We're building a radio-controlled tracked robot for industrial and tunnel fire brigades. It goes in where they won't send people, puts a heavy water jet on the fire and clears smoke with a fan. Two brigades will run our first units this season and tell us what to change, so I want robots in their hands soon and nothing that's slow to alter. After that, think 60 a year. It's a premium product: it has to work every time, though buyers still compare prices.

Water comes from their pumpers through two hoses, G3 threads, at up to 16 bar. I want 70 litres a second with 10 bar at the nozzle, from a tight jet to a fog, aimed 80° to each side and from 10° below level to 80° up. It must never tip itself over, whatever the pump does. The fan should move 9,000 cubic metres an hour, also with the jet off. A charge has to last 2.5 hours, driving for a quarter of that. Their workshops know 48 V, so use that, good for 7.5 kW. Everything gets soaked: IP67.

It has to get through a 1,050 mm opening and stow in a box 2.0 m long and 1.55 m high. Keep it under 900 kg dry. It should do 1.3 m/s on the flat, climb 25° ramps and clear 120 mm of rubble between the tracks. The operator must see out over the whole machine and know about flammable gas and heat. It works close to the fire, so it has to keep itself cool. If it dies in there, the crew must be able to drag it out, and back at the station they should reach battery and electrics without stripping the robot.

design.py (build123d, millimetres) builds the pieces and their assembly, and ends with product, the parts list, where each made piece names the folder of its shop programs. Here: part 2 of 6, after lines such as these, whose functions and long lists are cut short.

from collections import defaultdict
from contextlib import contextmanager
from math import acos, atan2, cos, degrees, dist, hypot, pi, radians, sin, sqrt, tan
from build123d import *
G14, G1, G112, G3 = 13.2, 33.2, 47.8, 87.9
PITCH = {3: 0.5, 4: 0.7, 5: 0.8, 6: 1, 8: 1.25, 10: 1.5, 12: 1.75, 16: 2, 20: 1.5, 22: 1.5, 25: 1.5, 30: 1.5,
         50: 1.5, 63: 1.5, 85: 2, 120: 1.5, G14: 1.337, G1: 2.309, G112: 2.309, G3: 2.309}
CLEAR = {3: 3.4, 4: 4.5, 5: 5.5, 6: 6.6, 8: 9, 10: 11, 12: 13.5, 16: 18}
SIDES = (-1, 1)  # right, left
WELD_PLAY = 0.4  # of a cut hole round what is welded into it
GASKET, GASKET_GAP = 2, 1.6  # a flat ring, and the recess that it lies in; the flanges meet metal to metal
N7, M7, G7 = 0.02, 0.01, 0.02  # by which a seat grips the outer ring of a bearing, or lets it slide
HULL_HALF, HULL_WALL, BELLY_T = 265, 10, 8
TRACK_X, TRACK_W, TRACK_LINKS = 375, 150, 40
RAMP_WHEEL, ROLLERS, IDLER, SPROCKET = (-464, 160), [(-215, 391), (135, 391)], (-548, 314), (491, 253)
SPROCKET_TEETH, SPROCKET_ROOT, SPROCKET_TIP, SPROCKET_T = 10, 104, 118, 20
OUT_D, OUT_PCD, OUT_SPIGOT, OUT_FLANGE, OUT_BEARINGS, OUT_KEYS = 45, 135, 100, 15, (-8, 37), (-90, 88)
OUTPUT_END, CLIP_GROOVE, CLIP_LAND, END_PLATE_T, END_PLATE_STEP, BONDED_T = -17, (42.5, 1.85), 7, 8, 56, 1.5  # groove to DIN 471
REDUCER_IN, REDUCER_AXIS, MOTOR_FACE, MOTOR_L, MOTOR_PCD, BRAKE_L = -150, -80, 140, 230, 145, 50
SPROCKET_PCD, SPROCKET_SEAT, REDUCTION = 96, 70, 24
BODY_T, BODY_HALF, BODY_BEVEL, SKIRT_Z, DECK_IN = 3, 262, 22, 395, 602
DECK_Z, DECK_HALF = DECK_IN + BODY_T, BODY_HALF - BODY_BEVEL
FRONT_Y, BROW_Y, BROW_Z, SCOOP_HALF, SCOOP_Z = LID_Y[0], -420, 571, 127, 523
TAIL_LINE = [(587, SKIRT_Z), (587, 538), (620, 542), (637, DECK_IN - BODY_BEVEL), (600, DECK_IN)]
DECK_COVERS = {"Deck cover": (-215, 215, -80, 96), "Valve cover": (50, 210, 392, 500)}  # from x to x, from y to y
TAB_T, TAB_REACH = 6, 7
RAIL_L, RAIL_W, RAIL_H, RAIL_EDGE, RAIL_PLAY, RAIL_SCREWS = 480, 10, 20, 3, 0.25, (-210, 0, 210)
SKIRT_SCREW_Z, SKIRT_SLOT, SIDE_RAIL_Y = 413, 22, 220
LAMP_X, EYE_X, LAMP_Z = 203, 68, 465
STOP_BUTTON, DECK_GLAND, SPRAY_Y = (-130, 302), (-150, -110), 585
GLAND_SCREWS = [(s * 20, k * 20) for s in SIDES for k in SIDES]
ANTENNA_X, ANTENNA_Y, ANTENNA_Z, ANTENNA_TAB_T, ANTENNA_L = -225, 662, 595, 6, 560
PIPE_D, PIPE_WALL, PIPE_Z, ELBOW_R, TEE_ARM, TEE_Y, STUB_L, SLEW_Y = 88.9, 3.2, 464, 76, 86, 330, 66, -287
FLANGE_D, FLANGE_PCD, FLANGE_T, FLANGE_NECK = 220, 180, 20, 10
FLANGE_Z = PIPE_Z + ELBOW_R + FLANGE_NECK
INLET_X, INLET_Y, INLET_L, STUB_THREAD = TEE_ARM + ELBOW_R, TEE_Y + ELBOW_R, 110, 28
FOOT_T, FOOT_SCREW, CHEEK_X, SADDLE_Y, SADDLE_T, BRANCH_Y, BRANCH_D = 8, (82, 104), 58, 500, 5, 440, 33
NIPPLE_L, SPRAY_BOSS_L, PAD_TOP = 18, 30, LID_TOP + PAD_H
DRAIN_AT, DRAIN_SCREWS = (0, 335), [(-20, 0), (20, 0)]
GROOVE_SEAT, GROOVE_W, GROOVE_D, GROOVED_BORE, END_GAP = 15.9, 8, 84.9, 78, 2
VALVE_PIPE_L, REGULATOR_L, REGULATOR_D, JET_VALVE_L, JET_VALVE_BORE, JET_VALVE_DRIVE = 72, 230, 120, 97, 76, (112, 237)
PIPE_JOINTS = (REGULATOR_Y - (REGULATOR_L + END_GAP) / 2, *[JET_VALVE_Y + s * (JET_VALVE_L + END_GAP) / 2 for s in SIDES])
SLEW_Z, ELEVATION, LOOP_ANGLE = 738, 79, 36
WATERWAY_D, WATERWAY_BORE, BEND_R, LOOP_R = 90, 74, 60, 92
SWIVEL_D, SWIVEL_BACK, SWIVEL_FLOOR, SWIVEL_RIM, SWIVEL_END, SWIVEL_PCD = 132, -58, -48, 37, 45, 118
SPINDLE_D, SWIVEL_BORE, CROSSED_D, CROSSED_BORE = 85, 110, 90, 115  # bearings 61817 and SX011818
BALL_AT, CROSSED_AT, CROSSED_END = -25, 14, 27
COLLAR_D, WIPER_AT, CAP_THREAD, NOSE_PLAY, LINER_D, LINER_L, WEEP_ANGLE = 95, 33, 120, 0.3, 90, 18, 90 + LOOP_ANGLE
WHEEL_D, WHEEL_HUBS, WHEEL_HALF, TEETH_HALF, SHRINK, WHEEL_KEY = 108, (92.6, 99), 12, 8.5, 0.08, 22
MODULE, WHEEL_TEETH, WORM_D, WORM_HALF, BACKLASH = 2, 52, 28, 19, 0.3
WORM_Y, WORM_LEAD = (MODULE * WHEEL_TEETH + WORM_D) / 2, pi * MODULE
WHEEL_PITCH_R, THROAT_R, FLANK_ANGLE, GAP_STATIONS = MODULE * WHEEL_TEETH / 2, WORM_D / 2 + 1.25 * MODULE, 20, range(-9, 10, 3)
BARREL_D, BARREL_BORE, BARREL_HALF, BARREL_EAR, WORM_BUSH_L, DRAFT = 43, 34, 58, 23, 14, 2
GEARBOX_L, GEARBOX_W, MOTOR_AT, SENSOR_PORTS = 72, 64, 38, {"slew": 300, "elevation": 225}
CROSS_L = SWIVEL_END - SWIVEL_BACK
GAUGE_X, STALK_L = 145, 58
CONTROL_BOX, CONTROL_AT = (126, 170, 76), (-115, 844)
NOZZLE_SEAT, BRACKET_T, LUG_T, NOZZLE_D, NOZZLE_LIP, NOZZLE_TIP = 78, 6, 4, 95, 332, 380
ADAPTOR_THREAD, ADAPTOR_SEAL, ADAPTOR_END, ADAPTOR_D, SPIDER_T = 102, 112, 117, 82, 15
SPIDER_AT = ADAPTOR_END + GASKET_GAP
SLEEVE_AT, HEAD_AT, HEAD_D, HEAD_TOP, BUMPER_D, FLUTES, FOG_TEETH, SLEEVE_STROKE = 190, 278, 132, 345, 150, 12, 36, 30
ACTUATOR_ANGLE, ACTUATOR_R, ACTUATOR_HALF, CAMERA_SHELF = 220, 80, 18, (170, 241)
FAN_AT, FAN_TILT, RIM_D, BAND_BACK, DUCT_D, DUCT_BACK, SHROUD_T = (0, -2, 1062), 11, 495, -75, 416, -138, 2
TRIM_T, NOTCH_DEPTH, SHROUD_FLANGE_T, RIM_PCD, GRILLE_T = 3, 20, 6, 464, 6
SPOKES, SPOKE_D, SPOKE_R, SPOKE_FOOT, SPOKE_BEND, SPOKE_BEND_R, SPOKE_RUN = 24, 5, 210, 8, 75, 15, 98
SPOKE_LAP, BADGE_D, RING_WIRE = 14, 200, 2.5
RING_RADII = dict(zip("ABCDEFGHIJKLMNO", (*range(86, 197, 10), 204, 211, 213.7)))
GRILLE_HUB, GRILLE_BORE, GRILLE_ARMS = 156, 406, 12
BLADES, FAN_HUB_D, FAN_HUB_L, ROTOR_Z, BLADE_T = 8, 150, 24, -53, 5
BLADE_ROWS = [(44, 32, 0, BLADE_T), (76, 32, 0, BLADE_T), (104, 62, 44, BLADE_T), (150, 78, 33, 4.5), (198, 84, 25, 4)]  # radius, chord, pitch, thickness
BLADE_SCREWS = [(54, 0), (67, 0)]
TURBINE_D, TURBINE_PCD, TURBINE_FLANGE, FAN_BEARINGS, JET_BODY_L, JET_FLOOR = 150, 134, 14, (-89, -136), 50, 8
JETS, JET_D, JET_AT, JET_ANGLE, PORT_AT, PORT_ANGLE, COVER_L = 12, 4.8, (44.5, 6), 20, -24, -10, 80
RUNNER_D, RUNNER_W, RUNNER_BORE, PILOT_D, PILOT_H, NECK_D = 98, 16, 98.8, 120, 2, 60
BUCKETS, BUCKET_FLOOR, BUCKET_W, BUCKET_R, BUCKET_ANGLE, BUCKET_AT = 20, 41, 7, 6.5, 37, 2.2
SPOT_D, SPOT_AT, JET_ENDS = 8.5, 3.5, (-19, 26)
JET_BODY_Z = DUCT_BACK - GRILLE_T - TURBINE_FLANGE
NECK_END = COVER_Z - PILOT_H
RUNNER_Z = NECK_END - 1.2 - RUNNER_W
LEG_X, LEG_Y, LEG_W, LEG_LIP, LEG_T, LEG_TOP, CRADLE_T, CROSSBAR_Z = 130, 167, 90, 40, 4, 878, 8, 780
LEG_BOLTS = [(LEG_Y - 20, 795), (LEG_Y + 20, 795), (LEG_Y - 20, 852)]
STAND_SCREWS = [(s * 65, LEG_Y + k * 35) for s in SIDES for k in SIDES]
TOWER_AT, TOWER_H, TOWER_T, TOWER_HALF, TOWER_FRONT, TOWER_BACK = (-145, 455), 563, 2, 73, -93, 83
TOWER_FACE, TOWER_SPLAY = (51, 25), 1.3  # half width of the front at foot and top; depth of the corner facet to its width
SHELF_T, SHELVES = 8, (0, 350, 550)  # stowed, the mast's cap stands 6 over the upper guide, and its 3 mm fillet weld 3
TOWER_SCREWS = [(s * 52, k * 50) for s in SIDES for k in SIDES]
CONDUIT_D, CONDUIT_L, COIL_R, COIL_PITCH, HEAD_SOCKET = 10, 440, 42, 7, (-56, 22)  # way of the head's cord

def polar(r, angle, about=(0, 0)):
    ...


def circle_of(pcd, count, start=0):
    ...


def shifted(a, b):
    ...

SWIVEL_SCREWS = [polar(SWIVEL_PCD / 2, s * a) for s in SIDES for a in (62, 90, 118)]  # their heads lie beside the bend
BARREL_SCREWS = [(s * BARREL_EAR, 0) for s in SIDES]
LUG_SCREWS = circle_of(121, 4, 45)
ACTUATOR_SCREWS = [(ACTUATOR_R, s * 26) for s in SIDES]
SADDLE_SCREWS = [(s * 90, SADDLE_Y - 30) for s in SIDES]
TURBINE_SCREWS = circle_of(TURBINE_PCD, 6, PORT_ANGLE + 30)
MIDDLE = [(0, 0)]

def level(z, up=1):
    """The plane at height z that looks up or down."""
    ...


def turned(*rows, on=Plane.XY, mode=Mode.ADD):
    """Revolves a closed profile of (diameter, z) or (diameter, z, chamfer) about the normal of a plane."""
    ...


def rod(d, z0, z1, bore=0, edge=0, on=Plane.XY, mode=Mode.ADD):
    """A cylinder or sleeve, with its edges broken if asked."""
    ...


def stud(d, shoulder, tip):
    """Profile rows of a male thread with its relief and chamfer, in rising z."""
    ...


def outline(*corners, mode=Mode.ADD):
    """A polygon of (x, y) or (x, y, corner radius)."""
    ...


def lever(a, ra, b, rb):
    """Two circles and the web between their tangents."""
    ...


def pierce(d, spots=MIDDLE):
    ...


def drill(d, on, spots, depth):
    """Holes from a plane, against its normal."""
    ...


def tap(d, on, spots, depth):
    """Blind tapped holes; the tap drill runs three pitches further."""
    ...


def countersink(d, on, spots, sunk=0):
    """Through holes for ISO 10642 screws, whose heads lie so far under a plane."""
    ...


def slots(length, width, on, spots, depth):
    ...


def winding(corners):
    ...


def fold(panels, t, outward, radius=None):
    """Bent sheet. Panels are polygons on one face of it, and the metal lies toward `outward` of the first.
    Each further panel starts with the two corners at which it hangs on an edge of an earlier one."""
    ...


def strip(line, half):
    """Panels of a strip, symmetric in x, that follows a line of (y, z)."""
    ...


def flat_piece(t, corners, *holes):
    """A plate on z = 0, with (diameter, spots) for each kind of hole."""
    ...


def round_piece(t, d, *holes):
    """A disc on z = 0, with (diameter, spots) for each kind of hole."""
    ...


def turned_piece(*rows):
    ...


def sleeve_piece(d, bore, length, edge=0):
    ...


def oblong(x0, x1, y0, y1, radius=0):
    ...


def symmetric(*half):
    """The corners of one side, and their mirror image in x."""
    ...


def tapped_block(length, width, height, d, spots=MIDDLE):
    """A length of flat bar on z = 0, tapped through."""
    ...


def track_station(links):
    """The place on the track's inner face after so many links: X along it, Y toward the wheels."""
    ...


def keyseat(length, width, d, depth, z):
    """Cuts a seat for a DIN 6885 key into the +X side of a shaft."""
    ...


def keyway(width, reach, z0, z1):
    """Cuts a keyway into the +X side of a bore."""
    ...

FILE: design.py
def make_output_shaft():  # its two bearings alone locate it; the reducer's hollow shaft floats on the key
    start, end, free, seat = REDUCER_IN - 1, TRACK_X - HULL_HALF + SPROCKET_T / 2 - 1, OUT_D - 0.03, OUT_D + 0.01
    (inner, outer), (groove, width) = OUT_BEARINGS, CLIP_GROOVE
    with BuildPart() as part:
        turned((0, start), (free - 5, start, 1), (free - 5, inner - CLIP_LAND), (seat, inner - CLIP_LAND, 1), (seat, inner - width),
               (groove, inner - width), (groove, inner), (seat, inner), (seat, inner + 19), (53, inner + 19),
               (53, outer), (seat, outer), (seat, outer + 18), (free, outer + 19), (free, end, 1), (0, end))
        keyseat(70, 12, OUT_D - 5, 5, OUT_KEYS[0])
        keyseat(50, 14, OUT_D, 5.5, OUT_KEYS[1])
        tap(12, level(end), MIDDLE, 26)
    return part.part


def make_sprocket_hub():
    start, seat = OUT_BEARINGS[1] + 19, TRACK_X - HULL_HALF - SPROCKET_T / 2
    end = seat + SPROCKET_T
    with BuildPart() as part:
        turned((OUT_D, start, 0.5), (56, start), (62, start + 3), (62, seat - 16), (118, seat - 16, 1), (118, seat, 1),
               (SPROCKET_SEAT - 0.2, seat), (SPROCKET_SEAT - 0.2, end, 1), (OUT_D, end, 0.5))
        keyway(14, OUT_D / 2 + 3.8, start, end)
        drill(10, level(seat), circle_of(SPROCKET_PCD, 6), 16)
    return part.part


def make_sprocket():
    meet = track_station(0).position
    first = degrees(atan2(meet.Y - SPROCKET[1], meet.X - SPROCKET[0]))
    with BuildPart() as part:
        with BuildSketch():
            Circle(SPROCKET_ROOT)
            with PolarLocations(0, SPROCKET_TEETH, first - 90):
                Polygon(*symmetric((17, SPROCKET_ROOT - 4), (7, SPROCKET_TIP)), align=None)
            fillet(vertices(), 4)
            pierce(SPROCKET_SEAT)
            pierce(CLEAR[10], circle_of(SPROCKET_PCD, 6))
        extrude(amount=SPROCKET_T)
    return part.part


def make_end_plate():  # its step clamps the hub; round the step a gasket, and under the bolt a bonded seal, shut bore and keyway
    d = SPROCKET_SEAT - 1
    return turned_piece((12.5, 0), (END_PLATE_STEP, 0), (END_PLATE_STEP, GASKET_GAP), (d, GASKET_GAP), (d, END_PLATE_T, 1), (12.5, END_PLATE_T))


def make_hub_gasket():
    return round_piece(GASKET, SPROCKET_SEAT - 3, (END_PLATE_STEP + 0.5, MIDDLE))


# ======== Upper body

def bevel_plane(side, y):
    """The outside of the bevel between deck and side."""
    return Plane((side * (BODY_HALF - BODY_BEVEL / 2), y, DECK_IN - BODY_BEVEL / 2), (0, 1, 0), (side, 0, 1)).offset(BODY_T)


def make_body_shell():
    eave, deck_end = TAIL_LINE[3], TAIL_LINE[4]
    panels = strip([(BROW_Y, DECK_IN), deck_end], DECK_HALF)
    for s in SIDES:
        panels.append([(s * DECK_HALF, BROW_Y, DECK_IN), (s * DECK_HALF, *deck_end), (s * BODY_HALF, *eave), (s * BODY_HALF, BROW_Y, eave[1])])
        flank = [(BROW_Y, eave[1]), *TAIL_LINE[3::-1], (FRONT_Y, SKIRT_Z), (FRONT_Y, BROW_Z - BODY_BEVEL)]
        panels.append([(s * BODY_HALF, *c) for c in flank])
    deck_holes = [(FLANGE_D + 6, [(0, SLEW_Y)]), (22.5, [STOP_BUTTON]), (42, [DECK_GLAND]), (30, [shifted(TOWER_AT, (0, 58))]),
                  (20, [shifted(TOWER_AT, HEAD_SOCKET)]), (4, [shifted(DECK_GLAND, s) for s in GLAND_SCREWS]),
                  (CLEAR[8], [*STAND_SCREWS, *[shifted(DRAIN_AT, s) for s in DRAIN_SCREWS], *[shifted(TOWER_AT, s) for s in TOWER_SCREWS]])]
    with BuildPart() as part:
        fold(panels, BODY_T, (0, 0, 1))
        for d, spots in deck_holes:
            drill(d, level(DECK_Z), spots, BODY_T)
        with BuildSketch(level(DECK_Z)):
            for edges in DECK_COVERS.values():
                outline(*oblong(*edges, 8))
        extrude(amount=-BODY_T, mode=Mode.SUBTRACT)
        slots(SKIRT_SLOT / 2, CLEAR[6], Plane.YZ.offset(HULL_HALF), [(SIDE_RAIL_Y + y, SKIRT_SCREW_Z) for y in RAIL_SCREWS], 2 * HULL_HALF)
        for s in SIDES:
            drill(10.5, bevel_plane(s, SPRAY_Y), MIDDLE, BODY_T)
    return part.part


def cover_screws(name):
    x0, x1, y0, y1 = DECK_COVERS[name]
    gaps = round((x1 - x0) / 200)
    return [(x0 + 20 + (x1 - x0 - 40) * k / gaps, y) for k in range(gaps + 1) for y in (y0 + 10, y1 - 10)]


def deck_cover(name, *holes):
    """A cover that lies flush in the deck, on tabs."""
    x0, x1, y0, y1 = DECK_COVERS[name]
    plate = flat_piece(BODY_T, oblong(x0 + 0.5, x1 - 0.5, y0 + 0.5, y1 - 0.5, 8), *holes)
    with BuildPart() as part:
        add(plate)
        countersink(4, level(BODY_T), cover_screws(name))
    return part.part


def make_gland_plate():  # it comes off with the monitor, whose plugs pass the hole under it
    return flat_piece(BODY_T, oblong(-28, 28, -28, 28, 5), (25.5, MIDDLE), (CLEAR[4], GLAND_SCREWS))


def make_deck_cover():  # over the radios, the harness plugs and the regulator's pilot
    return deck_cover("Deck cover")


def make_valve_cover():
    return deck_cover("Valve cover", (54, [(INLET_X, BRANCH_Y)]))


def make_cover_tab():
    return tapped_block(30, 40, TAB_T, 4, [(TAB_REACH, 0)])


def make_body_nose():
    ear = SCOOP_HALF + BODY_T
    front = symmetric((BODY_HALF, SKIRT_Z), (BODY_HALF, BROW_Z - BODY_BEVEL), (DECK_HALF, BROW_Z), (ear, BROW_Z), (ear, SCOOP_Z))
    brows = [[(s * ear, FRONT_Y, BROW_Z), (s * DECK_HALF, FRONT_Y, BROW_Z), (s * DECK_HALF, BROW_Y, DECK_IN), (s * ear, BROW_Y, DECK_IN)] for s in SIDES]
    face = Plane.XZ.offset(BODY_T - FRONT_Y)
    with BuildPart() as part:
        fold([[(x, FRONT_Y, z) for x, z in front], *brows, *strip([(FRONT_Y, SCOOP_Z), (BROW_Y, DECK_IN)], SCOOP_HALF)], BODY_T, (0, -1, 0))
        drill(63.5, face, [(s * LAMP_X, LAMP_Z) for s in SIDES], BODY_T)
        drill(30.5, face, [(-EYE_X, LAMP_Z)], BODY_T)
        drill(50.5, face, [(EYE_X, LAMP_Z)], BODY_T)
        slots(SKIRT_SLOT, CLEAR[6], face, [(x, SKIRT_SCREW_Z) for x in RAIL_SCREWS], BODY_T)
    return part.part


def corner_facet(side):
    """The plane of the sloping bevel at a front corner, and its corners in that plane."""
    corners = [Vector(side * BODY_HALF, FRONT_Y, BROW_Z - BODY_BEVEL), Vector(side * BODY_HALF, BROW_Y, DECK_IN - BODY_BEVEL),
               Vector(side * DECK_HALF, BROW_Y, DECK_IN), Vector(side * DECK_HALF, FRONT_Y, BROW_Z)]
    plane = Plane(corners[0], corners[1] - corners[0], winding(corners))
    return plane.offset(min(side, 0) * BODY_T), [tuple(plane.to_local_coords(c))[:2] for c in corners]


def make_corner_facet():
    return flat_piece(BODY_T, corner_facet(1)[1])


def make_scoop_cheek():
    front = FRONT_Y - BODY_T
    return flat_piece(BODY_T, [(front, SCOOP_Z - 1), (BROW_Y, DECK_IN - 3), (BROW_Y, DECK_Z), (front, BROW_Z + 2)])


def tail_overhang():
    """The inside of the panel under the antenna."""
    low, high = (Vector(0, *c) for c in TAIL_LINE[2:4])
    return Plane((low + high) / 2, (1, 0, 0), Vector(1, 0, 0).cross(high - low))


def make_body_tail():
    panels = strip(TAIL_LINE, BODY_HALF)
    panels[-1][2:] = [(s * DECK_HALF, *TAIL_LINE[-1]) for s in (1, -1)]
    face = Plane.XZ.offset(-TAIL_LINE[0][0])
    with BuildPart() as part:
        fold(panels, BODY_T, (0, 1, 0))
        with BuildSketch(face), Locations(*[(s * INLET_X, SKIRT_Z) for s in SIDES]):  # notches over the inlets
            SlotCenterToCenter(2 * (PIPE_Z - SKIRT_Z), 104, rotation=90)
        extrude(amount=-BODY_T, mode=Mode.SUBTRACT)
        drill(50.5, face, [(0, LAMP_Z)], BODY_T)
        drill(9, tail_overhang(), [(ANTENNA_X, 0)], BODY_T)
    return part.part


def make_body_rib():
    return flat_piece(5, symmetric((BODY_HALF, DECK_IN - 55), (BODY_HALF, DECK_IN - BODY_BEVEL, 4), (DECK_HALF, DECK_IN, 4)))


def make_antenna_tab():
    return flat_piece(ANTENNA_TAB_T, symmetric((20, -44.3), (20, 18, 14)), (16.5, MIDDLE))


def bezel(height, *outside):
    """A ring round a camera's window."""
    return turned_piece((50.5, 0), *outside, (62, height), (56.5, height - 2), (56.5, 2), (50.5, 2))


def make_camera_bezel():
    return bezel(6, (68, 0), (68, 6, 1.5))


def make_head_bezel():
    return bezel(12, (92, 0), (92, 8, 1), (72, 8), (72, 12, 1))


# ======== Water main

def grooved_end(end):
    """Profile rows of the gasket's seat and the groove behind it, in rising z; the piece lies between that end and z = 0."""
    way = 1 if end > 0 else -1
    near, far = end - way * GROOVE_SEAT, end - way * (GROOVE_SEAT + GROOVE_W)
    return [(PIPE_D, far), (GROOVE_D, far), (GROOVE_D, near), (PIPE_D, near), (PIPE_D, end, 0.5)][::way]


def grooved_pipe(length):
    return turned_piece((GROOVED_BORE, 0, 1), (PIPE_D, 0, 1), *grooved_end(length), (GROOVED_BORE, length, 0.5))


def make_main_pipe():
    return grooved_pipe(TEE_Y - TEE_ARM - PIPE_JOINTS[2] - END_GAP / 2)


def make_valve_pipe():
    return grooved_pipe(VALVE_PIPE_L)


def make_inlet_pipe():  # with a port: the left one feeds the fan, the right one the cooling sprays
    with BuildPart() as part:
        rod(PIPE_D, 0, INLET_L, PIPE_D - 2 * PIPE_WALL)
        drill(BRANCH_D, Plane.YZ.offset(PIPE_D / 2), [(0, BRANCH_Y - INLET_Y)], 12)
    return part.part


def make_inlet_stub():  # G3 thread, from its shoulder at z = 0
    start = STUB_THREAD - STUB_L
    return turned_piece((76, start, 1), (PIPE_D, start, 1), (PIPE_D, 0), *stud(G3, 0, STUB_THREAD), (76, STUB_THREAD, 0.5))


def inlet_seat(side):
    """The shoulder of an inlet's thread, looking astern."""
    return Plane((side * INLET_X, INLET_Y + INLET_L + STUB_L - STUB_THREAD, PIPE_Z), (0, 0, 1), (0, 1, 0)).location


def make_branch_nipple():  # G1 thread for the fan valve
    spigot = BRANCH_D - WELD_PLAY
    return turned_piece((25, -5), (spigot, -5, 0.5), (spigot, 0), (38, 0), (38, NIPPLE_L), *stud(G1, NIPPLE_L, 2 * NIPPLE_L), (25, 2 * NIPPLE_L))


def pipe_boss(hole, length):
    """A boss with a G1/4 port, welded into a hole in a pipe."""
    spigot = hole - WELD_PLAY
    return turned_piece((8, -5), (spigot, -5, 0.5), (spigot, 0), (hole + 6, 0), (hole + 6, length, 1), (G14, length), (G14, length - 13),
                        (11.9, length - 13), (11.9, length - 18), (8, length - 19.2))


def make_spray_boss():
    return pipe_boss(BRANCH_D, SPRAY_BOSS_L)


SENDER_PORT = Plane((0, FLANGE_D / 2, FLANGE_T / 2), (0, 0, 1), (0, 1, 0))
SENDER_WAY = (8, SENDER_PORT, 0, (WATERWAY_BORE - FLANGE_D) / 2 - 3)  # diameter, plane, from, to


def make_main_flange():  # with a G1/4 port for the pressure sender
    floor = FLANGE_T - GASKET_GAP
    with BuildPart() as part:
        turned((PIPE_D - 2 * PIPE_WALL, -FLANGE_NECK), (PIPE_D, -FLANGE_NECK), (PIPE_D + 8, 0), (FLANGE_D, 0, 1),
               (FLANGE_D, FLANGE_T, 1), (130, FLANGE_T), (130, floor), (WATERWAY_BORE, floor), (WATERWAY_BORE, FLANGE_T - 5))
        drill(16, level(FLANGE_T), circle_of(FLANGE_PCD, 8, 22.5), FLANGE_T)
        tap(G14, SENDER_PORT, MIDDLE, 14)
        drill(SENDER_WAY[0], SENDER_PORT, MIDDLE, -SENDER_WAY[3])
    return part.part


def make_flange_gasket():
    return round_piece(GASKET, 129, (100, MIDDLE))


def make_pedestal_foot():
    return flat_piece(FOOT_T, oblong(CHEEK_X - 12, FOOT_SCREW[0] + 20, -122, 122, 8), (CLEAR[10], [(FOOT_SCREW[0], s * FOOT_SCREW[1]) for s in SIDES]))


def make_pedestal_cheek():
    return flat_piece(FOOT_T, symmetric((118, 0), (60, FLANGE_Z - PAD_TOP - FOOT_T)))


def make_pipe_saddle():  # welded between the two inlets
    with BuildPart() as part:
        fold(strip([(SADDLE_Y - 50, PAD_TOP), (SADDLE_Y, PAD_TOP), (SADDLE_Y, PIPE_Z + 20)], 126), SADDLE_T, (0, 0, 1), 6.5)
        drill(PIPE_D, Plane.XZ.offset(2 * SADDLE_T - SADDLE_Y), [(s * INLET_X, PIPE_Z) for s in SIDES], 2 * SADDLE_T)
        drill(CLEAR[10], level(PAD_TOP + SADDLE_T), SADDLE_SCREWS, SADDLE_T)
    return part.part


# ======== Monitor

def make_monitor_flange():  # DN100 PN16
    with BuildPart() as part:
        rod(FLANGE_D, 0, FLANGE_T, WATERWAY_BORE, 1)
        drill(CLEAR[16], level(FLANGE_T), circle_of(FLANGE_PCD, 8, 22.5), FLANGE_T)
    return part.part


RISER_Z = FLANGE_Z + 2 * FLANGE_T


def make_riser():
    return sleeve_piece(WATERWAY_D, WATERWAY_BORE, SLEW_Z - SWIVEL_END - RISER_Z)


def make_riser_gusset():
    return flat_piece(6, [(0, 6), (6, 0), (26, 0), (26, 6), (6, 55), (0, 55)])


def pipe_bend(radius, angle, d=WATERWAY_D, bore=WATERWAY_BORE):
    """A bend about Z that starts on +X."""
    with BuildPart() as part:
        with BuildSketch(Plane.XZ):
            with Locations((radius, 0)):
                Circle(d / 2)
                if bore:
                    Circle(bore / 2, mode=Mode.SUBTRACT)
        revolve(axis=Axis.Z, revolution_arc=angle)
    return part.part


def make_monitor_elbow():
    return pipe_bend(BEND_R, 90)


DRAIN_PORT = Plane((*polar(LOOP_R, 160), 0), z_dir=(*polar(sin(radians(LOOP_ANGLE)), 160), cos(radians(LOOP_ANGLE)))).offset(WATERWAY_D / 2)


def make_return_bend():  # with a G1/4 drain at its lowest point
    with BuildPart() as part:
        add(pipe_bend(LOOP_R, 180))
        drill(G14, DRAIN_PORT.offset(1), MIDDLE, 14)
    return part.part


def make_cross_pipe():
    with BuildPart() as part:
        rod(WATERWAY_D, 0, CROSS_L, WATERWAY_BORE)
        drill(16, Plane.YZ.offset(WATERWAY_D / 2), [(0, GAUGE_X - BEND_R)], 14)
    return part.part


def make_gauge_stalk():
    return pipe_boss(16, STALK_L)


def radial(angle, r, z):
    """The plane that looks outward from Z at that angle, radius and height."""
    return Plane((*polar(r, angle), z), (0, 0, 1), (*polar(1, angle), 0))


def barrel_end(side):
    return Plane((side * BARREL_HALF, WORM_Y, 0), (0, 1, 0), (side, 0, 0))


def swivel_casting(stock=0):
    """The outside of a swivel housing, parted at the worm, with stock on the faces that are machined."""
    low, high, slope = SWIVEL_FLOOR - stock, SWIVEL_RIM + stock, 2 * tan(radians(DRAFT))
    widest = SWIVEL_D + 2
    turned((0, low), (widest + slope * low, low), (widest, 0), (widest - slope * high, high), (0, high), on=Plane.XY.rotated((0, 0, -90)))
    with BuildSketch(barrel_end(1).offset(stock)) as barrel:
        with BuildLine():
            ears = [ThreePointArc(*[polar(s * 8, a, (s * BARREL_EAR, 0)) for a in (-50, 0, 50)]) for s in (1, -1)]
            crowns = [ThreePointArc(*[polar(s * BARREL_D / 2, a) for a in (55, 90, 125)]) for s in (1, -1)]
            for a, b in zip((*ears, *crowns), (*crowns, *ears[::-1])):
                Line(a @ 1, b @ 0)
        make_face()
    extrude(barrel.sketch, -2 * (BARREL_HALF + stock))


LINER_END, CAP_THREAD_END = SWIVEL_FLOOR + LINER_L, CROSSED_END + 2.5
WEEP, GREASE_PORT = radial(WEEP_ANGLE, SWIVEL_D / 2 + 1, LINER_END + 2.5), radial(90, WORM_Y + BARREL_EAR + 8, 0)


def make_swivel_housing():  # what passes the seal leaves by a weep hole before it reaches a bearing
    core = CAP_THREAD - PITCH[CAP_THREAD]
    with BuildPart() as part:
        swivel_casting()
        turned((0, SWIVEL_FLOOR), (LINER_D + 1.6, SWIVEL_FLOOR), (LINER_D, SWIVEL_FLOOR + 1.4), (LINER_D, LINER_END), (103, LINER_END),
               (103, BALL_AT), (SWIVEL_BORE, BALL_AT), (SWIVEL_BORE, -WHEEL_HALF - 0.5), (SWIVEL_BORE + 1, -WHEEL_HALF), (SWIVEL_BORE + 1, CROSSED_AT),
               (CROSSED_BORE, CROSSED_AT), (CROSSED_BORE, CROSSED_END, 0.5), (core, CROSSED_END), (core, CAP_THREAD_END), (CAP_THREAD, CAP_THREAD_END),
               (CAP_THREAD, SWIVEL_RIM), (0, SWIVEL_RIM), mode=Mode.SUBTRACT)
        drill(BARREL_BORE, barrel_end(1), MIDDLE, 2 * BARREL_HALF)
        for side in SIDES:
            tap(5, barrel_end(side), BARREL_SCREWS, 10)
        tap(6, level(SWIVEL_FLOOR, -1), SWIVEL_SCREWS, 12)
        drill(4, WEEP, MIDDLE, 18)
        drill(6, GREASE_PORT, MIDDLE, 16)
        for angle in SENSOR_PORTS.values():
            drill(12, radial(angle, SWIVEL_D / 2 + 2, 0), MIDDLE, 16)
    return part.part


def seal_groove(d, z, play=0.1):
    """Profile rows of a groove for a 2.5 mm O-ring in a spigot, in rising z."""
    return [(d - play, z - 1.7), (d - 4, z - 1.7), (d - 4, z + 1.7), (d - play, z + 1.7)]


SWIVEL_SEALS, NOZZLE_SEAL = (SWIVEL_FLOOR + 4, SWIVEL_FLOOR + 13), NOZZLE_LIP - 16


def make_swivel_flange():
    spigot, end = SPINDLE_D - 0.1, SWIVEL_FLOOR + 8
    with BuildPart() as part:
        turned((WATERWAY_BORE, SWIVEL_BACK), (SWIVEL_D - 2, SWIVEL_BACK, 1), (SWIVEL_D - 2, SWIVEL_FLOOR, 0.5), (spigot, SWIVEL_FLOOR),
               *seal_groove(SPINDLE_D, SWIVEL_SEALS[0]), (spigot, end, 0.5), (WATERWAY_BORE, end))
        drill(CLEAR[6], level(SWIVEL_FLOOR), SWIVEL_SCREWS, 10)
    return part.part


def make_seal_liner():  # both O-rings of a swivel lie in it, so that no water touches the casting
    mouth = SPINDLE_D + 1.6
    return turned_piece((mouth, 0), (LINER_D + 0.05, 0, 0.5), (LINER_D + 0.05, LINER_L, 0.5), (mouth, LINER_L), (SPINDLE_D, LINER_L - 1.4), (SPINDLE_D, 1.4))


def spindle_seats():
    """Diameter and ends of the seats of ball bearing, worm wheel and crossed roller bearing."""
    ends = (BALL_AT, -WHEEL_HALF, CROSSED_AT + 0.3, CROSSED_END)
    return list(zip((SPINDLE_D + 0.01, SPINDLE_D + SHRINK, CROSSED_D + 0.01), ends, ends[1:]))


def spindle_blank(stock=0):
    """With grooves for the seal, a DIN 471 circlip and the wiper; the stock on the seats comes off after welding."""
    nose, collar = SPINDLE_D - NOSE_PLAY, COLLAR_D - NOSE_PLAY
    return turned_piece((WATERWAY_BORE, SWIVEL_FLOOR + 9), (nose, SWIVEL_FLOOR + 9, 0.5), *seal_groove(SPINDLE_D, SWIVEL_SEALS[1], NOSE_PLAY),
                        (nose, BALL_AT - 3.15), (81.5, BALL_AT - 3.15), (81.5, BALL_AT),
                        *[(d + 2 * stock, z) for d, *ends in spindle_seats() for z in ends],
                        (collar, CROSSED_END, 0.5), *seal_groove(COLLAR_D, WIPER_AT, NOSE_PLAY), (collar, SWIVEL_END, 1), (WATERWAY_BORE, SWIVEL_END))


def make_swivel_spindle():
    blank = spindle_blank()
    with BuildPart() as part:
        add(blank)
        keyseat(WHEEL_KEY, 8, SPINDLE_D + SHRINK, 3 + SHRINK / 2, 0)
    return part.part


def make_swivel_cap():  # a ring nut that clamps the crossed roller bearing, with holes for a hook spanner
    nose, head, end, thread = CROSSED_BORE - 1, CAP_THREAD - 3, SWIVEL_END - 1, CAP_THREAD_END + 0.5
    with BuildPart() as part:
        turned((104, CROSSED_END), (nose, CROSSED_END), (nose, thread), (CAP_THREAD, thread, 1), (CAP_THREAD, SWIVEL_RIM, 0.5), (head, SWIVEL_RIM),
               (head, end, 1), (COLLAR_D, end, 1), (COLLAR_D, CROSSED_END + 1), (104, CROSSED_END + 1))
        for angle in range(45, 360, 90):
            drill(4, radial(angle, head / 2, SWIVEL_RIM + 3), MIDDLE, 6)
    return part.part


MAGNET_SEAT = radial(SENSOR_PORTS["slew"], 48.5, 0)  # in teeth that never reach the worm


def flank_point(z, depth, side):
    """The point of the wheel that the worm's flank meets at height z and so deep inside the pitch circle."""
    reach, lean = WORM_D / 2 + depth, tan(radians(FLANK_ANGLE))
    r = hypot(reach, z)
    along = side * (WORM_LEAD / 4 + BACKLASH / 2 - (r - WORM_D / 2) * lean) + MODULE / 2 * atan2(z, reach)
    contact = depth / (side * lean * reach / r + MODULE / 2 * z / r ** 2)
    return Vector(WHEEL_PITCH_R - depth, contact).rotate(Axis.Z, degrees((along - contact) / WHEEL_PITCH_R))


def flank_arc(z, side):
    """Root, middle and top of a flank at height z."""
    root, rim = sqrt(THROAT_R ** 2 - z ** 2) - WORM_D / 2, -1.1 * MODULE
    return flank_point(z, root, side).normalized() * (WHEEL_PITCH_R - root), flank_point(z, (root + rim) / 2, side), flank_point(z, rim, side)


def tooth_gap():
    """One gap of the worm wheel, on +X: the envelope of the worm, with clearance, as the two roll together."""
    with BuildPart() as gap:
        for z in GAP_STATIONS:
            with BuildSketch(level(z)):
                with BuildLine():
                    a, b = [ThreePointArc(*flank_arc(z, s)) for s in SIDES]
                    Line(a @ 0, b @ 0)
                    Line(a @ 1, b @ 1)
                make_face()
        loft()
    return gap.part


def wheel_blank():
    def half(s, hub, end):
        return [(WHEEL_D, s * TEETH_HALF, 3), (hub, s * TEETH_HALF), (hub, end), (SPINDLE_D, end, 0.5)][::s]

    return turned_piece(*[row for side in zip(SIDES, WHEEL_HUBS, (-WHEEL_HALF, CROSSED_AT)) for row in half(*side)])


def make_worm_wheel():
    """Its flanks are the worm's envelope, so that this bears along lines, 20 mm on two teeth: 300 MPa at the rated 62 N m, 430 at peak.
    It is shrunk on, which carries 230 N m; the key sets its magnet's place. Its hubs touch only the bearings' inner rings."""
    blank, gap = wheel_blank(), tooth_gap()
    with BuildPart() as part:
        add(blank)
        with PolarLocations(0, WHEEL_TEETH, 180 / WHEEL_TEETH):
            add(gap, mode=Mode.SUBTRACT)
        keyway(8, SPINDLE_D / 2 + 2.2, -WHEEL_HALF, CROSSED_AT)
        rod(5.1, 0, 10, on=MAGNET_SEAT, mode=Mode.SUBTRACT)
    return part.part


WORM_ROOT, WORM_TIP = WORM_D - 2.5 * MODULE, WORM_D + 2 * MODULE
WORM_GROOVE = WORM_LEAD / 2 - 2.5 * MODULE * tan(radians(20))  # width at the root
WORM_FLAT, WORM_END = (5, 70), 100  # the flat's distance from the axis, and where it starts


WORM_JOURNAL = (14.95, BARREL_HALF - WORM_BUSH_L - 0.1, BARREL_HALF - 1)  # diameter, and from where to where on each side


def worm_blank(stock=0):
    """The stock on both journals is ground off after hardening."""
    (journal, collar, end), neck = WORM_JOURNAL, WORM_ROOT - 1
    journal += 2 * stock
    return turned_piece((0, -end), (journal, -end, 0.5 + stock), (journal, -collar), (neck, -collar), (neck, -WORM_HALF - 4),
                        (WORM_TIP, -WORM_HALF), (WORM_TIP, WORM_HALF), (neck, WORM_HALF + 4), (neck, collar), (journal, collar),
                        (journal, end, 0.5 + stock), (11.97, end), (11.97, WORM_END, 0.5), (0, WORM_END))

def make_worm():  # single start, right hand, with hardened and polished flanks; at z = 0 the groove lies on +X
    mouth = WORM_GROOVE + (WORM_TIP + 1 - WORM_ROOT) * tan(radians(20))
    with BuildPart() as groove:
        with BuildLine():
            Helix(WORM_LEAD, WORM_LEAD, WORM_D / 2)
        with BuildSketch(Plane.XZ):
            Polygon((WORM_ROOT / 2, -WORM_GROOVE / 2), (WORM_TIP / 2 + 0.5, -mouth / 2), (WORM_TIP / 2 + 0.5, mouth / 2),
                    (WORM_ROOT / 2, WORM_GROOVE / 2), align=None)
        sweep(is_frenet=True)
    blank = worm_blank()
    with BuildPart() as part:
        add(blank, rotation=(0, 0, 100))
        for turn in range(-4, 4):
            add(Pos(0, 0, turn * WORM_LEAD) * groove.part, mode=Mode.SUBTRACT, clean=False)
        with Locations((WORM_FLAT[0], 0, WORM_FLAT[1])):
            Box(4, 14, WORM_END, align=(Align.MIN, Align.CENTER, Align.MIN), mode=Mode.SUBTRACT)
    return part.part


def make_worm_bush():
    return sleeve_piece(BARREL_BORE + 0.05, 15, WORM_BUSH_L, 0.5)


def make_worm_cover():
    with BuildPart() as part:
        with BuildSketch():
            for ear in BARREL_SCREWS:
                lever((0, 0), BARREL_D / 2, ear, 8)
            pierce(CLEAR[5], BARREL_SCREWS)
        extrude(amount=4)
    return part.part


GEARBOX_SCREWS = [(MOTOR_AT + s * 20, 14) for s in SIDES]
CONTROL_SCREWS = [(s * 40, 25) for s in SIDES]
BRACKET_SCREWS = [(-BARREL_HALF - x, SLEW_Z + z) for x, z in GEARBOX_SCREWS] + [shifted(CONTROL_AT, s) for s in CONTROL_SCREWS]


def make_control_bracket():
    x, (middle, z) = -BARREL_HALF - MOTOR_AT, CONTROL_AT
    corners = [(x - 30, SLEW_Z - 14, 5), (x + 30, SLEW_Z - 14, 5), (x + 30, z + 38, 5), (middle - 52, z + 38, 5), (middle - 52, z, 5), (x - 30, z - 10, 8)]
    return flat_piece(BRACKET_T, corners, (CLEAR[5], BRACKET_SCREWS))


def make_nozzle_adaptor():
    spigot = ADAPTOR_D - 0.1
    return turned_piece((WATERWAY_BORE, BEND_R), (WATERWAY_D + 4, BEND_R, 2), (WATERWAY_D + 4, NOZZLE_SEAT), *stud(85, NOZZLE_SEAT, ADAPTOR_THREAD),
                        (spigot, ADAPTOR_THREAD), *seal_groove(ADAPTOR_D, ADAPTOR_SEAL), (spigot, ADAPTOR_END, 0.5), (WATERWAY_BORE - 4, ADAPTOR_END),
                        (WATERWAY_BORE - 4, ADAPTOR_THREAD), (WATERWAY_BORE, NOZZLE_SEAT))


def make_nozzle_body():
    start, shoulder, runs = NOZZLE_SEAT + BRACKET_T, SPIDER_AT + SPIDER_T, NOZZLE_D - 0.1
    return turned_piece((85, start), (105, start, 1), (105, 112, 1), (101, 112), (101, 125, 2), (runs, 125), *seal_groove(NOZZLE_D, NOZZLE_SEAL),
                        (runs, NOZZLE_LIP, 1), (WATERWAY_BORE, NOZZLE_LIP, 4), (WATERWAY_BORE, shoulder), (ADAPTOR_D, shoulder),
                        (ADAPTOR_D, ADAPTOR_THREAD + 6), (83, ADAPTOR_THREAD + 4.5), (83, ADAPTOR_THREAD + 1), (85, ADAPTOR_THREAD + 1))


def make_spider_washer():  # it holds the spider against its shoulder
    return round_piece(GASKET, ADAPTOR_D - 1, (WATERWAY_BORE - 3, MIDDLE))


def make_stem_spider():
    with BuildPart() as part:
        with BuildSketch():
            Circle(ADAPTOR_D / 2 - 0.3)
            pierce(WATERWAY_BORE - 4)
            with PolarLocations(20, 3):
                Rectangle(36, 6)
            Circle(11)
            pierce(12)
        extrude(amount=SPIDER_T)
    return part.part


BAFFLE_AT = NOZZLE_LIP - 6


def make_baffle_stem():
    foot = SPIDER_AT + SPIDER_T
    return turned_piece((0, foot - 17), *stud(12, foot, foot - 17), (16, foot), (16, BAFFLE_AT), *stud(12, BAFFLE_AT, BAFFLE_AT + 22), (0, BAFFLE_AT + 22))


def make_baffle():  # the ring between its cone and the lip passes 80 L/s at 1.0 MPa
    with BuildPart() as part:
        turned((0, BAFFLE_AT), (24, BAFFLE_AT), (72, NOZZLE_LIP + 8), (72, NOZZLE_TIP, 2), (0, NOZZLE_TIP))
        tap(12, level(BAFFLE_AT, -1), MIDDLE, 26)
    return part.part


BUMPER_SCREWS = [radial(a, BUMPER_D / 2 - 5, HEAD_AT + 25) for a in (0, 120, 240)]


def make_nozzle_sleeve():  # drawn back, its flare lets a fog of 120 degrees go; pushed out, its bore gathers the jet
    bore = NOZZLE_D + 0.1
    with BuildPart() as part:
        turned((bore, SLEEVE_AT, 1), (104, SLEEVE_AT, 1), (104, 235), (110, 240), (110, HEAD_AT), (HEAD_D, HEAD_AT, 0.5),
               (HEAD_D, HEAD_TOP, 1), (128, HEAD_TOP), (bore, NOZZLE_LIP + 3.5))
        tap(5, level(HEAD_AT, -1), LUG_SCREWS, 10)
        for seat in BUMPER_SCREWS:
            tap(5, seat, MIDDLE, 14)
    return part.part


def make_fog_bumper():
    with BuildPart() as part:
        turned((HEAD_D + 0.4, HEAD_AT), (BUMPER_D - 2, HEAD_AT, 4), (BUMPER_D - 2, HEAD_TOP - 22), (BUMPER_D + 2, HEAD_TOP - 20),
               (BUMPER_D + 2, HEAD_TOP), (HEAD_D + 0.4, HEAD_TOP))
        with Locations((0, 0, HEAD_AT)), PolarLocations(BUMPER_D / 2, FLUTES):
            Box(10, 20, 84, mode=Mode.SUBTRACT)
        with Locations((0, 0, HEAD_TOP)), PolarLocations(BUMPER_D / 2 - 4, FOG_TEETH):
            Box(8, 6, 12)
        for seat in BUMPER_SCREWS:
            drill(CLEAR[5], seat, MIDDLE, 6)
    return part.part


def make_sleeve_lug():
    eye = (ACTUATOR_R, -ACTUATOR_HALF)
    with BuildPart() as part:
        with BuildSketch():
            lever((0, 0), HEAD_D / 2 + 2, eye, 11)
            pierce(110.5)
            pierce(CLEAR[5], [*LUG_SCREWS, eye])
        extrude(amount=LUG_T)
    return part.part


def make_nozzle_bracket():
    """Clamped under the nozzle body: a foot for the sleeve's actuator, and an arm for the camera."""
    top = level(NOZZLE_SEAT + BRACKET_T)
    half, knee, (shelf_y, shelf_z) = 22, 70, CAMERA_SHELF
    ring = [polar(56, a) for a in range(-70, 51, 20)]
    foot = [polar(56, 130), polar(56, 160), polar(104, ACTUATOR_ANGLE - 21), polar(104, ACTUATOR_ANGLE + 21)]
    base = [(x, y, NOZZLE_SEAT) for x, y in (*ring, *symmetric((half, 54), (half, knee)), *foot)]
    with BuildPart() as part:
        fold([base, *strip([(knee, NOZZLE_SEAT), (shelf_y - 26, shelf_z), (shelf_y + 16, shelf_z)], half)], BRACKET_T, (0, 0, 1), 8)
        drill(85.6, top, MIDDLE, BRACKET_T)
        drill(CLEAR[5], top.rotated((0, 0, ACTUATOR_ANGLE)), ACTUATOR_SCREWS, BRACKET_T)
        drill(16, top.rotated((0, 0, ACTUATOR_ANGLE)), [(ACTUATOR_R, 8)], BRACKET_T)
        drill(CLEAR[6], level(shelf_z + BRACKET_T), [(0, shelf_y)], BRACKET_T)
    return part.part


# ======== Fan

SHROUD_FRONT, SPOKE_START = -NOTCH_DEPTH - SHROUD_FLANGE_T, TRIM_T - NOTCH_DEPTH
SEAM = 0.2  # degrees left open in a rolled shell for its weld


def rolled_shell(d, z0, z1):
    with BuildPart() as part:
        with BuildSketch(Plane.XZ):
            outline(*oblong(d / 2, d / 2 + SHROUD_T, z0, z1))
        revolve(axis=Axis.Z, revolution_arc=360 - SEAM)
    return part.part


def make_fan_duct():
    return rolled_shell(DUCT_D, DUCT_BACK, SHROUD_FRONT)


def make_shroud_band():
    return rolled_shell(RIM_D - 2 * SHROUD_T, BAND_BACK, SHROUD_FRONT)


def make_shroud_flange():
    return round_piece(SHROUD_FLANGE_T, RIM_D, (DUCT_D, MIDDLE), (5, circle_of(RIM_PCD, 8, 22.5)), (6, circle_of(RIM_PCD, 4, 45)))


def make_shroud_back():
    return round_piece(SHROUD_T, RIM_D, (DUCT_D + 2 * SHROUD_T + WELD_PLAY, MIDDLE))


def make_rim_segment():  # the guard's tabs lie in the notches between four of these
    with BuildPart() as part:
        with BuildSketch():
            Circle(RIM_D / 2)
            pierce(2 * SPOKE_R + 14)
            outline((0, 0), polar(RIM_D, -37), polar(RIM_D, 37), mode=Mode.INTERSECT)
            pierce(CLEAR[5], [polar(RIM_PCD / 2, s * 22.5) for s in SIDES])
        extrude(amount=NOTCH_DEPTH)
    return part.part


def make_fan_grille():  # it carries the turbine, and the rings of the rear guard
    with BuildPart() as part:
        with BuildSketch():
            Circle(DUCT_D / 2 + 8)
            pierce(GRILLE_BORE)
            with PolarLocations(GRILLE_BORE / 4 + 2, GRILLE_ARMS, 180 / GRILLE_ARMS):
                Rectangle(GRILLE_BORE / 2, GRILLE_T + 1)
            Circle(GRILLE_HUB / 2)
            pierce(60.5)
            pierce(6, TURBINE_SCREWS)
        extrude(amount=GRILLE_T)
    return part.part


def make_guard_rim():
    with BuildPart() as part:
        with BuildSketch():
            Circle(SPOKE_R + 6)
            with PolarLocations(RIM_PCD / 2 - 6, 4, 45):
                RectangleRounded(40, 46, 5)
            pierce(2 * SPOKE_R - 12)
            pierce(CLEAR[6], circle_of(RIM_PCD, 4, 45))
        extrude(amount=TRIM_T)
    return part.part


SPOKE_KNEE = polar(SPOKE_BEND_R, SPOKE_BEND, (SPOKE_R - SPOKE_BEND_R, SPOKE_FOOT))
SPOKE_END = polar(SPOKE_RUN, 90 + SPOKE_BEND, SPOKE_KNEE)
SPOKE_TOP = shifted(polar(-SPOKE_BEND_R, SPOKE_BEND, SPOKE_END), (0, SPOKE_BEND_R))


def make_guard_spoke():
    with BuildPart() as part:
        with BuildLine(Plane.XZ):
            foot = Line((SPOKE_R, SPOKE_START), (SPOKE_R, SPOKE_FOOT))
            TangentArc(foot @ 1, SPOKE_KNEE, tangent=foot % 1)
            slope = Line(SPOKE_KNEE, SPOKE_END)
            TangentArc(SPOKE_END, SPOKE_TOP, tangent=slope % 1)
            Line(SPOKE_TOP, shifted(SPOKE_TOP, (-SPOKE_LAP, 0)))
        with BuildSketch(level(SPOKE_START)), Locations((SPOKE_R, 0)):
            Circle(SPOKE_D / 2)
        sweep()
    return part.part


def guard_ring(letter):
    with BuildPart() as part:
        Torus(RING_RADII[letter], RING_WIRE / 2)
    return part.part


def make_guard_ring_a():
    return guard_ring("A")


def make_guard_ring_b():
    return guard_ring("B")


def make_guard_ring_c():
    return guard_ring("C")


def make_guard_ring_d():
    return guard_ring("D")


def make_guard_ring_e():
    return guard_ring("E")


def make_guard_ring_f():
    return guard_ring("F")


def make_guard_ring_g():
    return guard_ring("G")


def make_guard_ring_h():
    return guard_ring("H")


def make_guard_ring_i():
    return guard_ring("I")


def make_guard_ring_j():
    return guard_ring("J")


def make_guard_ring_k():
    return guard_ring("K")


def make_guard_ring_l():
    return guard_ring("L")


def make_guard_ring_m():
    return guard_ring("M")


def make_guard_ring_n():
    return guard_ring("N")


def make_guard_ring_o():
    return guard_ring("O")


def make_guard_disc():
    return round_piece(2, BADGE_D)


def make_fan_hub():
    with BuildPart() as part:
        turned((17, -FAN_HUB_L, 0.5), (26, -FAN_HUB_L), (26, 2 - FAN_HUB_L), (46, 2 - FAN_HUB_L, 1), (46, -12), (FAN_HUB_D, -12, 1),
               (FAN_HUB_D, 0, 1), (17, 0, 0.5))
        keyway(5, 10.8, -FAN_HUB_L, 0)
        drill(5, level(0), [spot for r, _ in BLADE_SCREWS for spot in circle_of(2 * r, BLADES)], 12)
    return part.part


def make_fan_blade():
    with BuildPart() as part:
        for r, chord, pitch, thickness in BLADE_ROWS:
            with BuildSketch(Plane.YZ.offset(r)):
                SlotOverall(chord, thickness, rotation=pitch)
        loft(ruled=True)
        drill(5.2, level(BLADE_T / 2), BLADE_SCREWS, BLADE_T)  # close on the screws, so that the balance keeps
    return part.part


def make_turbine_housing():
    """Seats for two 6004 bearings. Its neck leads the shaft through the jet body's pressure chamber, so that the lip seal at its end
    sees only the spent water, at 0.6 bar; a drain lies between seal and bearings."""
    front, face, step = FAN_BEARINGS[0] + 12, DUCT_BACK - GRILLE_T, JET_BODY_Z - PILOT_H
    bore, pilot, neck = 42 - N7, PILOT_D - 0.1, NECK_D - 0.1
    with BuildPart() as part:
        turned((bore, FAN_BEARINGS[1]), (43, FAN_BEARINGS[1] - 1), (43, NECK_END + 7), (47, NECK_END + 7), (47, NECK_END, 0.5), (neck, NECK_END, 0.5),
               *seal_groove(NECK_D, NECK_END + JET_FLOOR / 2), (neck, step), (pilot, step, 0.5), (pilot, JET_BODY_Z), (TURBINE_D, JET_BODY_Z, 0.5),
               (TURBINE_D, face, 0.5), (60, face), (60, front, 1), (bore, front, 0.5), (bore, FAN_BEARINGS[0]), (36, FAN_BEARINGS[0]),
               (36, FAN_BEARINGS[1] + 12), (bore, FAN_BEARINGS[1] + 12))
        drill(CLEAR[6], level(face), TURBINE_SCREWS, TURBINE_FLANGE)
        drill(5, radial(-70, TURBINE_D / 2, face - 4.5), MIDDLE, 56)
    return part.part


FAN_KEYS, FAN_KEY_L = (FAN_BEARINGS[0] + 23, RUNNER_Z + RUNNER_W / 2 + 0.3), 14
SEAL_LAND = (19.95, RUNNER_Z + RUNNER_W, FAN_BEARINGS[1] - 1.3)  # diameter, from, to


FAN_SEATS = [(16.97, RUNNER_Z + 0.5, SEAL_LAND[1]), SEAL_LAND, (16.97, FAN_BEARINGS[0] + 11.5, FAN_BEARINGS[0] + 32)]  # runner, seal, hub


def fan_shaft_blank(stock=0):
    """The stock on the seats of runner, seal and hub is ground off after hardening."""
    (front, rear), first, last = FAN_BEARINGS, FAN_SEATS[0][1], FAN_SEATS[-1][2]
    runner, seal, hub = ([(d + 2 * stock, z) for z in ends] for d, *ends in FAN_SEATS)
    return turned_piece((0, RUNNER_Z - 19), *stud(12, first, RUNNER_Z - 19), (*runner[0], 0.3 + stock), runner[1], (*seal[0], 0.5 + stock), seal[1],
                        (19, SEAL_LAND[2]), (19, rear), (20.01, rear), (20.01, rear + 12), (25, rear + 12), (25, front), (20.01, front),
                        (20.01, front + 11.5, 0.5), hub[0], (*hub[1], 0.3 + stock), *stud(12, last, last + 23), (0, last + 23))


def make_fan_shaft():
    blank = fan_shaft_blank()
    with BuildPart() as part:
        add(blank)
        for z in FAN_KEYS:
            keyseat(FAN_KEY_L, 5, 17, 3, z)
    return part.part


def jet_axes():
    """Each jet's plane, in the middle of the floor, looking the way the water leaves."""
    slant = Plane((*JET_AT, JET_FLOOR / 2 - JET_BODY_L - PILOT_H), (1, 0, 0), (0, -cos(radians(JET_ANGLE)), -sin(radians(JET_ANGLE))))
    return [Plane(Rot(0, 0, 360 * k / JETS) * slant.location) for k in range(JETS)]


PILOT_SEAT = [(PILOT_D, 0, 0.5), (PILOT_D, -PILOT_H - GASKET_GAP)]  # profile rows of the recess for a pilot and its gasket


def make_jet_body():
    nose, pilot, (inner, outer) = -JET_BODY_L - PILOT_H, PILOT_D - 0.1, JET_ENDS
    with BuildPart() as part:
        turned((NECK_D, nose), (pilot, nose, 0.5), (pilot, -JET_BODY_L), (TURBINE_D, -JET_BODY_L, 0.5), (TURBINE_D, 0, 0.5), *PILOT_SEAT,
               (108, PILOT_SEAT[1][1]), (108, nose + JET_FLOOR), (NECK_D, nose + JET_FLOOR, 1))
        drill(CLEAR[6], level(0), TURBINE_SCREWS, JET_BODY_L)
        drill(G1, radial(PORT_ANGLE, TURBINE_D / 2, PORT_AT), MIDDLE, 28)
        drill(G14, radial(180, TURBINE_D / 2, PORT_AT), MIDDLE, 28)
        for jet in jet_axes():  # each is spotted, so that its drill starts square
            turned((0, inner), (JET_D, inner), (JET_D, SPOT_AT - 0.3 * (SPOT_D - JET_D)), (SPOT_D, SPOT_AT), (SPOT_D, outer), (0, outer),
                   on=jet, mode=Mode.SUBTRACT)
    return part.part


def bucket_line(offset=0):
    """A bucket's middle, or a line beside it, seen from the rim: (along the axis, round the rim) of its mouth, its arc and its tail."""
    arc = [polar(BUCKET_R + offset, 90 - s * (90 - BUCKET_ANGLE), (0, -BUCKET_AT)) for s in (1, 0, -1)]
    return [polar(RUNNER_W, BUCKET_ANGLE - 90, arc[0]), *arc, polar(RUNNER_W, -BUCKET_ANGLE - 90, arc[2])]


def make_turbine_runner():  # an impulse wheel: at speed the water meets each bucket along its mouth, and is turned by 106 degrees
    mouth, *arc, tail = bucket_line()
    with BuildPart() as part:
        rod(RUNNER_D, 0, RUNNER_W, 17)
        with BuildSketch(*[radial(360 * k / BUCKETS, BUCKET_FLOOR, RUNNER_W / 2) for k in range(BUCKETS)]):
            with BuildLine(mode=Mode.PRIVATE) as way:
                Line(mouth, arc[0])
                ThreePointArc(*arc)
                Line(arc[2], tail)
            SlotArc(way.wire(), BUCKET_W)
        extrude(amount=RUNNER_D / 2 - BUCKET_FLOOR + 1, mode=Mode.SUBTRACT)
        keyway(5, 10.8, 0, RUNNER_W)
    return part.part


def make_turbine_cover():  # with a G1 1/2 spigot for the spent water
    with BuildPart() as part:
        turned((36, -COVER_L), *stud(G112, 24 - COVER_L, -COVER_L), (112, 24 - COVER_L, 5), (112, -10), (TURBINE_D, -10, 0.5), (TURBINE_D, 0, 0.5),
               *PILOT_SEAT, (RUNNER_BORE, PILOT_SEAT[1][1], 1), (RUNNER_BORE, -48), (36, -48))
        drill(CLEAR[6], level(0), TURBINE_SCREWS, 10)
    return part.part


def make_turbine_gasket():
    return round_piece(GASKET, PILOT_D - 1, (108, MIDDLE))


FAN = Plane(FAN_AT, (1, 0, 0), (0, -cos(radians(FAN_TILT)), -sin(radians(FAN_TILT))))


def make_fan_cradle():
    under = -sqrt((DUCT_D / 2 + SHROUD_T) ** 2 - (LEG_X - LEG_T - CRADLE_T) ** 2)
    back, front = (tuple(FAN.from_local_coords((0, under, z)))[1:] for z in (DUCT_BACK + 4, BAND_BACK - 14))
    half = LEG_W / 2 - 10
    corners = [(LEG_Y - half, 778, 6), (LEG_Y + half, 778, 6), (LEG_Y + half, LEG_TOP - 14), back, front, (LEG_Y - half, LEG_TOP + 4)]
    return flat_piece(CRADLE_T, corners, (8, LEG_BOLTS))


LOW_BOLTS = [(LEG_Y + s * 20, z) for s in SIDES for z in (628, 662)]


def make_stand_leg():
    line = [(-LEG_LIP, -LEG_W / 2), (0, -LEG_W / 2), (0, LEG_W / 2), (-LEG_LIP, LEG_W / 2)]
    low = DECK_Z + FOOT_T
    with BuildPart() as part:
        fold([[(*a, low), (*a, LEG_TOP), (*b, LEG_TOP), (*b, low)] for a, b in zip(line, line[1:])], LEG_T, (0, 1, 0))
        drill(CLEAR[8], Plane.YZ, {(s * (y - LEG_Y), z) for y, z in LEG_BOLTS + LOW_BOLTS for s in SIDES}, LEG_T)
    return part.part


def make_stand_lug():
    return flat_piece(CRADLE_T, oblong(LEG_Y - 35, LEG_Y + 35, DECK_Z + FOOT_T, 680), (8, LOW_BOLTS))


def make_stand_foot():
    return flat_piece(FOOT_T, oblong(-LEG_X - 6, LEG_X + 6, LEG_Y - 52, LEG_Y + 52, 6), (8, STAND_SCREWS))


def make_stand_crossbar():
    return flat_piece(LEG_T, oblong(15 - LEG_X, LEG_X - 15, CROSSBAR_Z, CROSSBAR_Z + 20, 2))


# ======== Tower and head

def tower_section(z):
    """The left half of the tower's inside at a height above the deck: front corner, side corner, rear corner."""
    face = TOWER_FACE[0] + (TOWER_FACE[1] - TOWER_FACE[0]) * z / TOWER_H
    return [(face, TOWER_FRONT), (TOWER_HALF, TOWER_FRONT + TOWER_SPLAY * (TOWER_HALF - face)), (TOWER_HALF, TOWER_BACK)]


SOUNDER_Z, TOWER_SIDE_SCREW = 80, (-8, SHELVES[1] + SHELF_T / 2)


def pierce_tower_side(side):
    face = Plane.YZ.offset(side * TOWER_HALF + TOWER_T)
    slots(36, 6, face, [(45, TOWER_H - 20 - 14 * k) for k in range(5)], 2 * TOWER_T)
    drill(CLEAR[4], face, [TOWER_SIDE_SCREW], 2 * TOWER_T)
